**Thermal block for 8.5 inch quartz tube furnaces**

**Who needs it and why**
- Laboratories and small production lines that run horizontal quartz tube furnaces.
- Heat radiates along the tube, shortens the even zone and cooks the rubber seals at the end flanges.
- We want a loose, insulating plug. Users push one into each end of the tube, outside the hot zone, and take it out after the run.

**Must fit**
- Quartz process tubes with a bore of 206 to 210 mm.
- The user's loading hook, of 6 mm wire, or gloved fingers, which take up 50 x 25 mm.

**Duty**
- Hot side at 1100 °C for long runs, with about 700 K across the block.
- Air, nitrogen, argon or oxygen, from 0.01 mbar to atmospheric pressure.
- Normal backfill takes 10 s. A valve fault can let in a full atmosphere at once, and the block must survive it.

**Targets**
- Cuts the heat passing along the open tube by at least 80%.
- Body no longer than 100 mm; 150 mm overall.
- Mass no more than 1.5 kg.
- At least 4 mm of clearance on the diameter in every tube.
- Can't topple in the tube when pulled.
- Slides out cold with a pull under 15 N.
- Where it is gripped, bears a brief pull of 200 N, and 150 N sideways at the middle of the grip.
- Lets no particles reach the samples.
- Stands upright on a bench for storage.

**Volume and maker**
- 200 blocks a year.
- The maker is a laboratory glass and furnace equipment firm, with machining, sawing, grinding, sheet-metal, kiln and glass-working departments, and outside suppliers of ceramics, refractories, castings and glass stock.

The designer's answer:

**What the brief comes down to**

An open 210 mm bore at 1100 °C radiates up to 5.67e-8 x 1373⁴ x 0.0346 m² = 7.0 kW. Cutting that by 80% leaves 1.4 kW for everything that gets through or round the block. The other hard cases are a sudden bar of pressure, a short plug tilting on a hook, and a filling that mustn't shed.

**1. A filled quartz shell**

- Bare fibre or brick insulates well, but sheds into the process.
- A solid quartz drum of 200 x 90 mm weighs 2.83 l x 2.2 = 6.2 kg.
- Six 3 mm quartz plates, 15 mm apart, fill 93 mm and weigh 1.24 kg before any rods. Taken as black shields they pass a seventh of the heat, 0.9 kW. With 0.7 kW through the gap round them, that is over the limit.

So I take a thin quartz glass drum packed with alumina fibre. The samples face only quartz, the same glass as the tube. Graphite felt would burn in oxygen. The shell is frosted, so that it scatters radiation instead of acting as a window.

**2. Diameter and corners, set by tilting**

The drum is 200 mm across, held to ±1 mm, and 90 mm long. In the tightest tube it keeps 206 - 201 = 5 mm of clearance.

The hot end has a 4 mm heel radius, which keeps the leading edge from scraping. The cold end has a 20 mm shoulder, an easy curve for the flame that also cuts the flat inside to 160 mm across. The diagonal over both curves is √(176² + 66²) + 24 = 212 mm, more than the largest bore, so the block can't topple. A 30 mm shoulder would bring it down to 209 mm and lose that.

**3. A shell that breathes**

Sealed at room temperature, the air inside, at a mean of about 980 K, would reach 980/293 = 3.3 bar absolute and burst the flat ends. Evacuated, the shell would carry the atmosphere for good. A 3 mm vent in the cold end, facing away from the samples, lets the cavity follow the tube.

The ends are still sized for a sudden bar. For a flat end held at its edge the stress is 0.75 p (a/t)²:

- Hot end, 4 mm thick, 178 mm flat inside: 0.75 x 0.1 x (89/4)² = 37 MPa, against 48 MPa design strength. At 3 mm it would be 66 MPa.
- Cold end, 5 mm thick: 19 MPa at the edge, and 0.88 x 0.1 x (80/5)² = 23 MPa at the vent, where the hole doubles the stress. It also carries the handle.

**4. A filter that breathes over its whole face**

A bought quartz frit, 40 x 3 mm with 16 to 40 µm pores, sits under the vent. Laid flat against the end, it would breathe only through the 3 mm hole. A ring 1.5 mm high, 40 mm outside and 36 mm inside, holds it off, and it is fused to that ring all round.

**5. Seam at mid-height**

A deep pot with a flat lid would put the closing weld at the lid's edge, where pressure bends it most. Two cups, each 45 mm high, put it in the straight 3 mm wall, where a bar gives only 0.1 x 100/3 = 3.3 MPa of hoop stress.

**6. Handle**

A central knob gives a hook little to catch and covers the place for the vent. I use a squared U of 10 mm quartz rod, 80 mm over its legs and 40 mm high, with an opening of 60 x 30 mm.

- 150 N sideways, 32 mm above the leg ends, shared by two legs: 150 x 32/2/98 = 24 MPa. An 8 mm rod would already stand at about 48 MPa.
- 200 N at mid-span: 18 MPa with the corners rigid, 36 MPa with them free.

Each leg meets the cap on a foot flared by a 3 mm radius, from 10 to 16 mm across.

The handle stands 40 mm below the middle of the cap, towards the tube's floor, because a pull cocks the block until its hot end touches the tube's roof. In a 210 mm bore, with a friction of 0.6 and a weight of 12 N, the pull then acts 48 mm above the floor. The weight lies 6 mm, and the touch at the roof 27 mm, behind the point on which the block rocks:

- Force at the roof: 12 x (0.6 x 48 - 6)/(27 + 0.6 x (210 - 2 x 48)) = 2.9 N.
- Pull: 0.6 x (12 + 2 x 2.9) = 11 N. From the middle of the cap, 88 mm up, it would be 21 N.

About 50 mm stays free for fingers between the rod and the tube. The feet keep to the flat of the cap, 53 mm from its middle. With the flat taken as held at its edge, 200 N puts about 6 MPa there, so the legs and their feet still set the limit.

**7. Filling that holds itself**

Seven layers of needled alumina felt, 13 mm thick, make 91 mm and are squeezed into 81 mm. Six would make 78 mm and lie loose. No adhesive is needed.

- Four discs of 196 mm grip the 194 mm bore.
- Two discs of 180 mm lie where a full disc would be in the way: in the heel, and behind the seam, 7 mm clear of the weld.
- A crown of 180 mm, with a 38 mm hole, grips the frit and leaves a gas room under it.

At 1100 °C the felt outgrows the quartz by about 0.8 mm on the radius. Being soft, it yields.

**Making, at 200 a year**

No mould or die pays at this number.

- **Base and cap:** ends of one size of quartz tube, closed on a glass lathe, so that the rims match. This asks for round forms, easy curves and no sharp inside corners. The cap's closing pip is left open as the vent. The foot fillets are laid by hand.
- **Handle:** one rod, flame-bent twice over a graphite jig at 15 mm centre-line radius, the tightest the jig bends.
- **Felt layers:** cut from one thickness of binder-free blanket to plain round outlines.
- **Bought:** the frit.

**Assembly**

1. Clean the quartz; vacuum the felt.
2. Weld the handle and the frit to the empty cap.
3. Press the crown and two full discs into the cap. They stay by their own grip.
4. Fill the base: small disc, two full discs, small disc.
5. Wipe both rims, close the cups against the felt and weld all round, with the vent open.
6. Anneal the whole block and check it for strain.
7. Plug the vent, blast and clean the outside, unplug, bake dry.

**Check against the brief**

- **Heat cut by 80%:** to be tested. At 700 K the felt conducts 0.2 x 0.0296 x 700/0.081 = 51 W and the wall up to 30 W. The gap above a 199 mm block in a 210 mm bore could pass 0.7 kW. That is a cut of about 89%, not counting light carried inside the quartz.
- **Length:** met, 93 mm over the feet of the handle against 100 mm, and 130 mm overall against 150 mm.
- **Mass:** met, 0.96 kg of quartz and 0.26 kg of felt, 1.22 kg against 1.5 kg.
- **Clearance:** met, 5 mm at the least against 4 mm.
- **Hook and fingers:** met. 50 x 25 mm fits inside the rounded corners.
- **No toppling:** met as drawn, but barely, and not yet shown for every block. One at its smallest, 199 mm across and 88 mm long, still has a diagonal of 210.3 mm against 210 mm, but only with true curves. Both must be gauged too, and their radii may add up to 25 mm at most.
- **Pull under 15 N:** to be tested. Lying square it needs 0.6 x 1.22 x 9.81 = 7 N. But on the hook it cocks, by 6° in a 206 mm bore and 12° in a 210 mm one, and then takes an estimated 10 N and 11 N, or 12 N for the smallest block. In a rough tube, with a friction above 0.75, it could pass 15 N. Hooked off centre it can bind, and must be pushed back upright and drawn again. This stays open: a smaller shoulder would ease it, and must be weighed against the flame work and the flat end before release. The block has a right way up, with the handle low. Put in with the handle high it would bind, and must be rolled over before it is drawn. Whether that will do is still to be asked of the buyer.
- **Grip loads:** both to be tested, as the handle is blasted too. 200 N: 36 MPa at most in the rod and an estimated 16 MPa at the feet, against 48 MPa before blasting. 150 N sideways: 24 MPa in the legs, and an estimated 34 MPa at the feet with the local peak. If one leg took it all, the stress would be 49 MPa, and 68 MPa at its foot, well over the limit. Unless both legs prove to share the load, and the blasted glass to bear it, the rod must be thicker.
- **Sudden backfill:** to be tested. The shell's 37 MPa is under the design strength, but blasting weakens the glass. If it falls short, the hot end must grow to 5 mm, which gives 24 MPa. The frit is weaker than solid glass too, and sees 1.2 x 0.1 x (18/3)² = 4 MPa. A normal 10 s backfill puts an estimated 0.2 bar across the shell, or about 7 MPa.
- **1100 °C for long runs:** to be tested. The quartz's strain point is only 20 K higher, so the creep of the hot end under the felt's squeeze must be worked out first.
- **Gases and vacuum:** quartz and alumina bear all four gases. How fast the felt empties to 0.01 mbar through the frit isn't shown, and has to be measured.
- **No particles:** to be tested. The frit stops fibres and crumbs, but not the finest dust. If any is found to reach the samples, the frit must be finer, and its slower breathing worked out anew.
- **Stands on a bench:** met, on the flat hot end.

The vent must never be blocked when the block is heated. Nothing inside can be serviced; a cracked block is replaced.

design.py (build123d, millimetres) builds the pieces and their assembly, and ends with product, the parts list, where each made piece names the folder of its shop programs. Its other words: bodies: what moves as one, the first standing still; joins: how the copies of a body hold; order: each copy with the way it comes from, and how far; part_of: the larger machine; yearly: how many are made in a year; spec: the ratings, loads, sizes and flows of such a product.

FILE: design.py
"""Quartz thermal block: a vented, fibre-filled plug for an 8.5 inch furnace tube."""
from build123d import *


# Shell: two cups of fused quartz, closed from one tube so that their rims match, and welded
BODY_D = 200  # slides in the 206 to 210 bore of an 8.5 inch process tube
BODY_H = 90
WALL = 3
FLOOR_T = 4  # the flat hot end, which bears a sudden backfill of 1 bar
END_T = 5  # the cold end, which carries the handle
# Shoulder and heel leave a diagonal of 212, more than the bore: the block can't topple on the hook
SHOULDER_R = 20
HEEL_R = 4
HEEL_IN_R = 8
BORE_R = BODY_D / 2 - WALL
SEAM_Z = BODY_H / 2
RIM_R = 0.4
CAP_H = BODY_H - SEAM_Z
CAP_DEPTH = CAP_H - END_T

# Closing pip in the cold end, left open so that the cavity follows the tube's pressure
PIP_D = 8
PIP_H = 1
VENT_D = 3

# Dust filter: a quartz frit, fused all round to a ring under the vent so that its whole face breathes
FRIT_D = 40
FRIT_T = 3
SEAT_W = 2
SEAT_H = 1.5
SEAT_R = 1
FRIT_Z = BODY_H - END_T - SEAT_H - FRIT_T

# Handle
ROD_D = 10
HANDLE_W = 80
HANDLE_H = 40
HANDLE_Y = -40  # towards the tube's floor, so that a pull tips the block less
BEND_R = 1.5 * ROD_D
FOOT_R = 3  # weld fillet under each leg, laid on the cap before the handle comes
LEG_X = (HANDLE_W - ROD_D) / 2
LEG_H = HANDLE_H - FOOT_R - ROD_D / 2

# Filling: plain discs of soft alumina blanket, drawn at their cut size. The shell squeezes them,
# so they stay tight without adhesive, and yield to the scatter of the glass and to their growth at 1100 C.
BLANKET_T = 13
LAYERS = 7
DISC_D = 2 * BORE_R + 2  # grips the wall
SMALL_DISC_D = 180  # lies in the heel, stands clear of the ring weld, and as the crown lies in the shoulder
CROWN_HOLE_D = FRIT_D - 2  # grips the frit
LAYER_PITCH = (BODY_H - FLOOR_T - END_T - BLANKET_T) / (LAYERS - 1)
*LAYER_Z, CROWN_Z = [FLOOR_T + i * LAYER_PITCH for i in range(LAYERS)]
SMALL_DISC_Z = [LAYER_Z[0], LAYER_Z[LAYERS // 2]]
DISC_Z = [z for z in LAYER_Z if z not in SMALL_DISC_Z]

QUARTZ = "quartz glass"
FIBRE = "felt"  # the grade is needled high-purity alumina fibre blanket: no binder, 1600 C, 100 kg/m3
FROSTED = "#b9c1ca frosted quartz"  # grit-blasted by hand as part of the last cleaning step
STANDING = (Align.CENTER, Align.CENTER, Align.MIN)


def circles(shape):
    """The round edges, from the lowest to the highest."""
    return shape.edges().filter_by(GeomType.CIRCLE).group_by(Axis.Z)


def make_base():
    """The hot end, standing on its flat face."""
    with BuildPart() as base:
        Cylinder(BODY_D / 2, SEAM_Z, align=STANDING)
        with Locations((0, 0, FLOOR_T)):
            Cylinder(BORE_R, SEAM_Z, align=STANDING, mode=Mode.SUBTRACT)
        fillet(circles(base)[1], HEEL_IN_R)
        fillet(circles(base)[0], HEEL_R)
        fillet(circles(base)[-1].sort_by(SortBy.RADIUS)[-1], RIM_R)
    return base.part


def make_cap():
    """The cold end, standing on its rim."""
    with BuildPart() as cap:
        Cylinder(BODY_D / 2, CAP_H, align=STANDING)
        Cylinder(BORE_R, CAP_DEPTH, align=STANDING, mode=Mode.SUBTRACT)
        fillet(circles(cap)[-2], SHOULDER_R - WALL)
        fillet(circles(cap)[-1], SHOULDER_R)
        fillet(circles(cap)[0].sort_by(SortBy.RADIUS)[-1], RIM_R)
        # Seat for the frit
        with BuildSketch(Plane.XY.offset(CAP_DEPTH)):
            Circle(FRIT_D / 2)
            Circle(FRIT_D / 2 - SEAT_W, mode=Mode.SUBTRACT)
        extrude(amount=-SEAT_H)
        fillet(cap.edges(Select.LAST).group_by(Axis.Z)[-1], SEAT_R)
        # Pip and vent
        with BuildSketch(Plane.XZ):
            with BuildLine():
                pip = Line((VENT_D / 2, CAP_H), (PIP_D / 2, CAP_H))
                SagittaArc(pip @ 0, pip @ 1, PIP_H)
            make_face()
        revolve()
        Hole(VENT_D / 2)
        # Flared feet for the handle
        for x in (-LEG_X, LEG_X):
            with BuildSketch(Plane.XZ.offset(-HANDLE_Y).shift_origin((x, HANDLE_Y, CAP_H))):
                Rectangle(ROD_D / 2 + FOOT_R, FOOT_R, align=Align.MIN)
                with Locations((ROD_D / 2 + FOOT_R, FOOT_R)):
                    Circle(FOOT_R, mode=Mode.SUBTRACT)
            revolve(axis=Axis((x, HANDLE_Y, 0), (0, 0, 1)))
    return cap.part


def make_handle():
    with BuildPart() as handle:
        with BuildLine(Plane.XZ):
            FilletPolyline((-LEG_X, 0), (-LEG_X, LEG_H), (LEG_X, LEG_H), (LEG_X, 0), radius=BEND_R)
        with BuildSketch(), Locations((-LEG_X, 0)):
            Circle(ROD_D / 2)
        sweep()
    return handle.part


def make_frit():
    with BuildPart() as frit:
        Cylinder(FRIT_D / 2, FRIT_T, align=STANDING)
    return frit.part


def make_fibre_disc(diameter=DISC_D):
    with BuildPart() as disc:
        Cylinder(diameter / 2, BLANKET_T, align=STANDING)
    return disc.part


def make_small_fibre_disc():
    return make_fibre_disc(SMALL_DISC_D)


def make_fibre_crown():
    """The top layer, which fits round the frit and leaves a gas room under it."""
    with BuildPart() as crown:
        add(make_small_fibre_disc())
        Hole(CROWN_HOLE_D / 2)
    return crown.part


if __name__ == "__main__":
    disc, small_disc = make_fibre_disc(), make_small_fibre_disc()
    assembly = Compound(children=[
        Location((0, 0, 0)) * make_base(),  # Base-1
        Location((0, 0, SEAM_Z)) * make_cap(),  # Cap-1
        Location((0, HANDLE_Y, BODY_H + FOOT_R)) * make_handle(),  # Handle-1
        Location((0, 0, FRIT_Z)) * make_frit(),  # Frit-1
        *[Location((0, 0, z)) * disc for z in DISC_Z],  # Fibre disc
        *[Location((0, 0, z)) * small_disc for z in SMALL_DISC_Z],  # Small fibre disc
        Location((0, 0, CROWN_Z)) * make_fibre_crown(),  # Fibre crown-1
    ])

GRIP = [0, HANDLE_Y, BODY_H + FOOT_R + LEG_H]
SHELL = ["Base-1", "Cap-1", "Handle-1", "Frit-1"]
IN_BASE = ["Small fibre disc-1", "Fibre disc-1", "Fibre disc-2", "Small fibre disc-2"]
IN_CAP = ["Fibre crown-1", "Fibre disc-4", "Fibre disc-3"]
FILLING = IN_BASE + IN_CAP

product = {
    "name": "Quartz thermal block for an 8.5 inch tube furnace",
    "yearly": 200,
    "part_of": "tube furnace",
    "pieces": {
        "Base": {"folder": "base", "material": QUARTZ, "finish": FROSTED},
        "Cap": {"folder": "cap", "material": QUARTZ, "finish": FROSTED},
        "Handle": {"folder": "handle", "material": QUARTZ, "finish": FROSTED},
        "Frit": {"bought": f"quartz glass frit {FRIT_D} x {FRIT_T}, porosity 3 (16 to 40 um)",
                 "material": QUARTZ, "finish": "white frosted quartz", "grams": 5},
        "Fibre disc": {"folder": "fibre_disc", "material": FIBRE, "finish": "white fibre"},
        "Small fibre disc": {"folder": "small_fibre_disc", "material": FIBRE, "finish": "white fibre"},
        "Fibre crown": {"folder": "fibre_crown", "material": FIBRE, "finish": "white fibre"},
    },
    "bodies": {"block": SHELL + FILLING},
    # Oxyhydrogen flame welds with quartz filler rod; the welded block is annealed again as a whole
    "joins": [["Handle-1", "Cap-1", "weld"], ["Frit-1", "Cap-1", "weld"], ["Cap-1", "Base-1", "weld"]],
    # Handle and frit go on the empty cap. Each cup is filled and its rim wiped before the two are closed
    "order": [
        {"group": "cold half", "steps": [
            {"put": ["Cap-1"]},
            {"put": ["Handle-1"], "from": [0, 0, 1], "travel": HANDLE_H},
            *[{"put": [copy], "from": [0, 0, -1], "travel": BODY_H} for copy in ["Frit-1", *IN_CAP]],
        ]},
        {"put": ["Base-1"]},
        *[{"put": [copy], "from": [0, 0, 1], "travel": BODY_H} for copy in [*IN_BASE, "@cold half"]],
    ],
    "spec": {
        "size": [BODY_D, BODY_D, BODY_H + HANDLE_H],
        "grams": 1220,  # 960 of quartz and 260 of blanket
        "mates": [[copy, "8.5 inch furnace tube, bore 206"] for copy in ("Base-1", "Cap-1")],
        "wetted": SHELL + FILLING,
        "meets": ["air", "N2", "Ar", "O2"],
        "mbar": 0.01,
        "range_c": [20, 1100],
        # The vent; bar is the most across the shell while the tube is pumped down, or backfilled in 10 s
        "flows": [{"of": "air", "bar": 0.2, "in": [0, 0, BODY_H], "out": [0, 0, BODY_H - END_T], "bore": VENT_D}],
        # A hand's full pull, and its push sideways while the tube holds the block
        "loads": [{"on": "Handle-1", "newtons": 200, "way": [0, 0, 1], "at": GRIP},
                  {"on": "Handle-1", "newtons": 150, "way": [0, 1, 0], "at": GRIP}],
    },
}
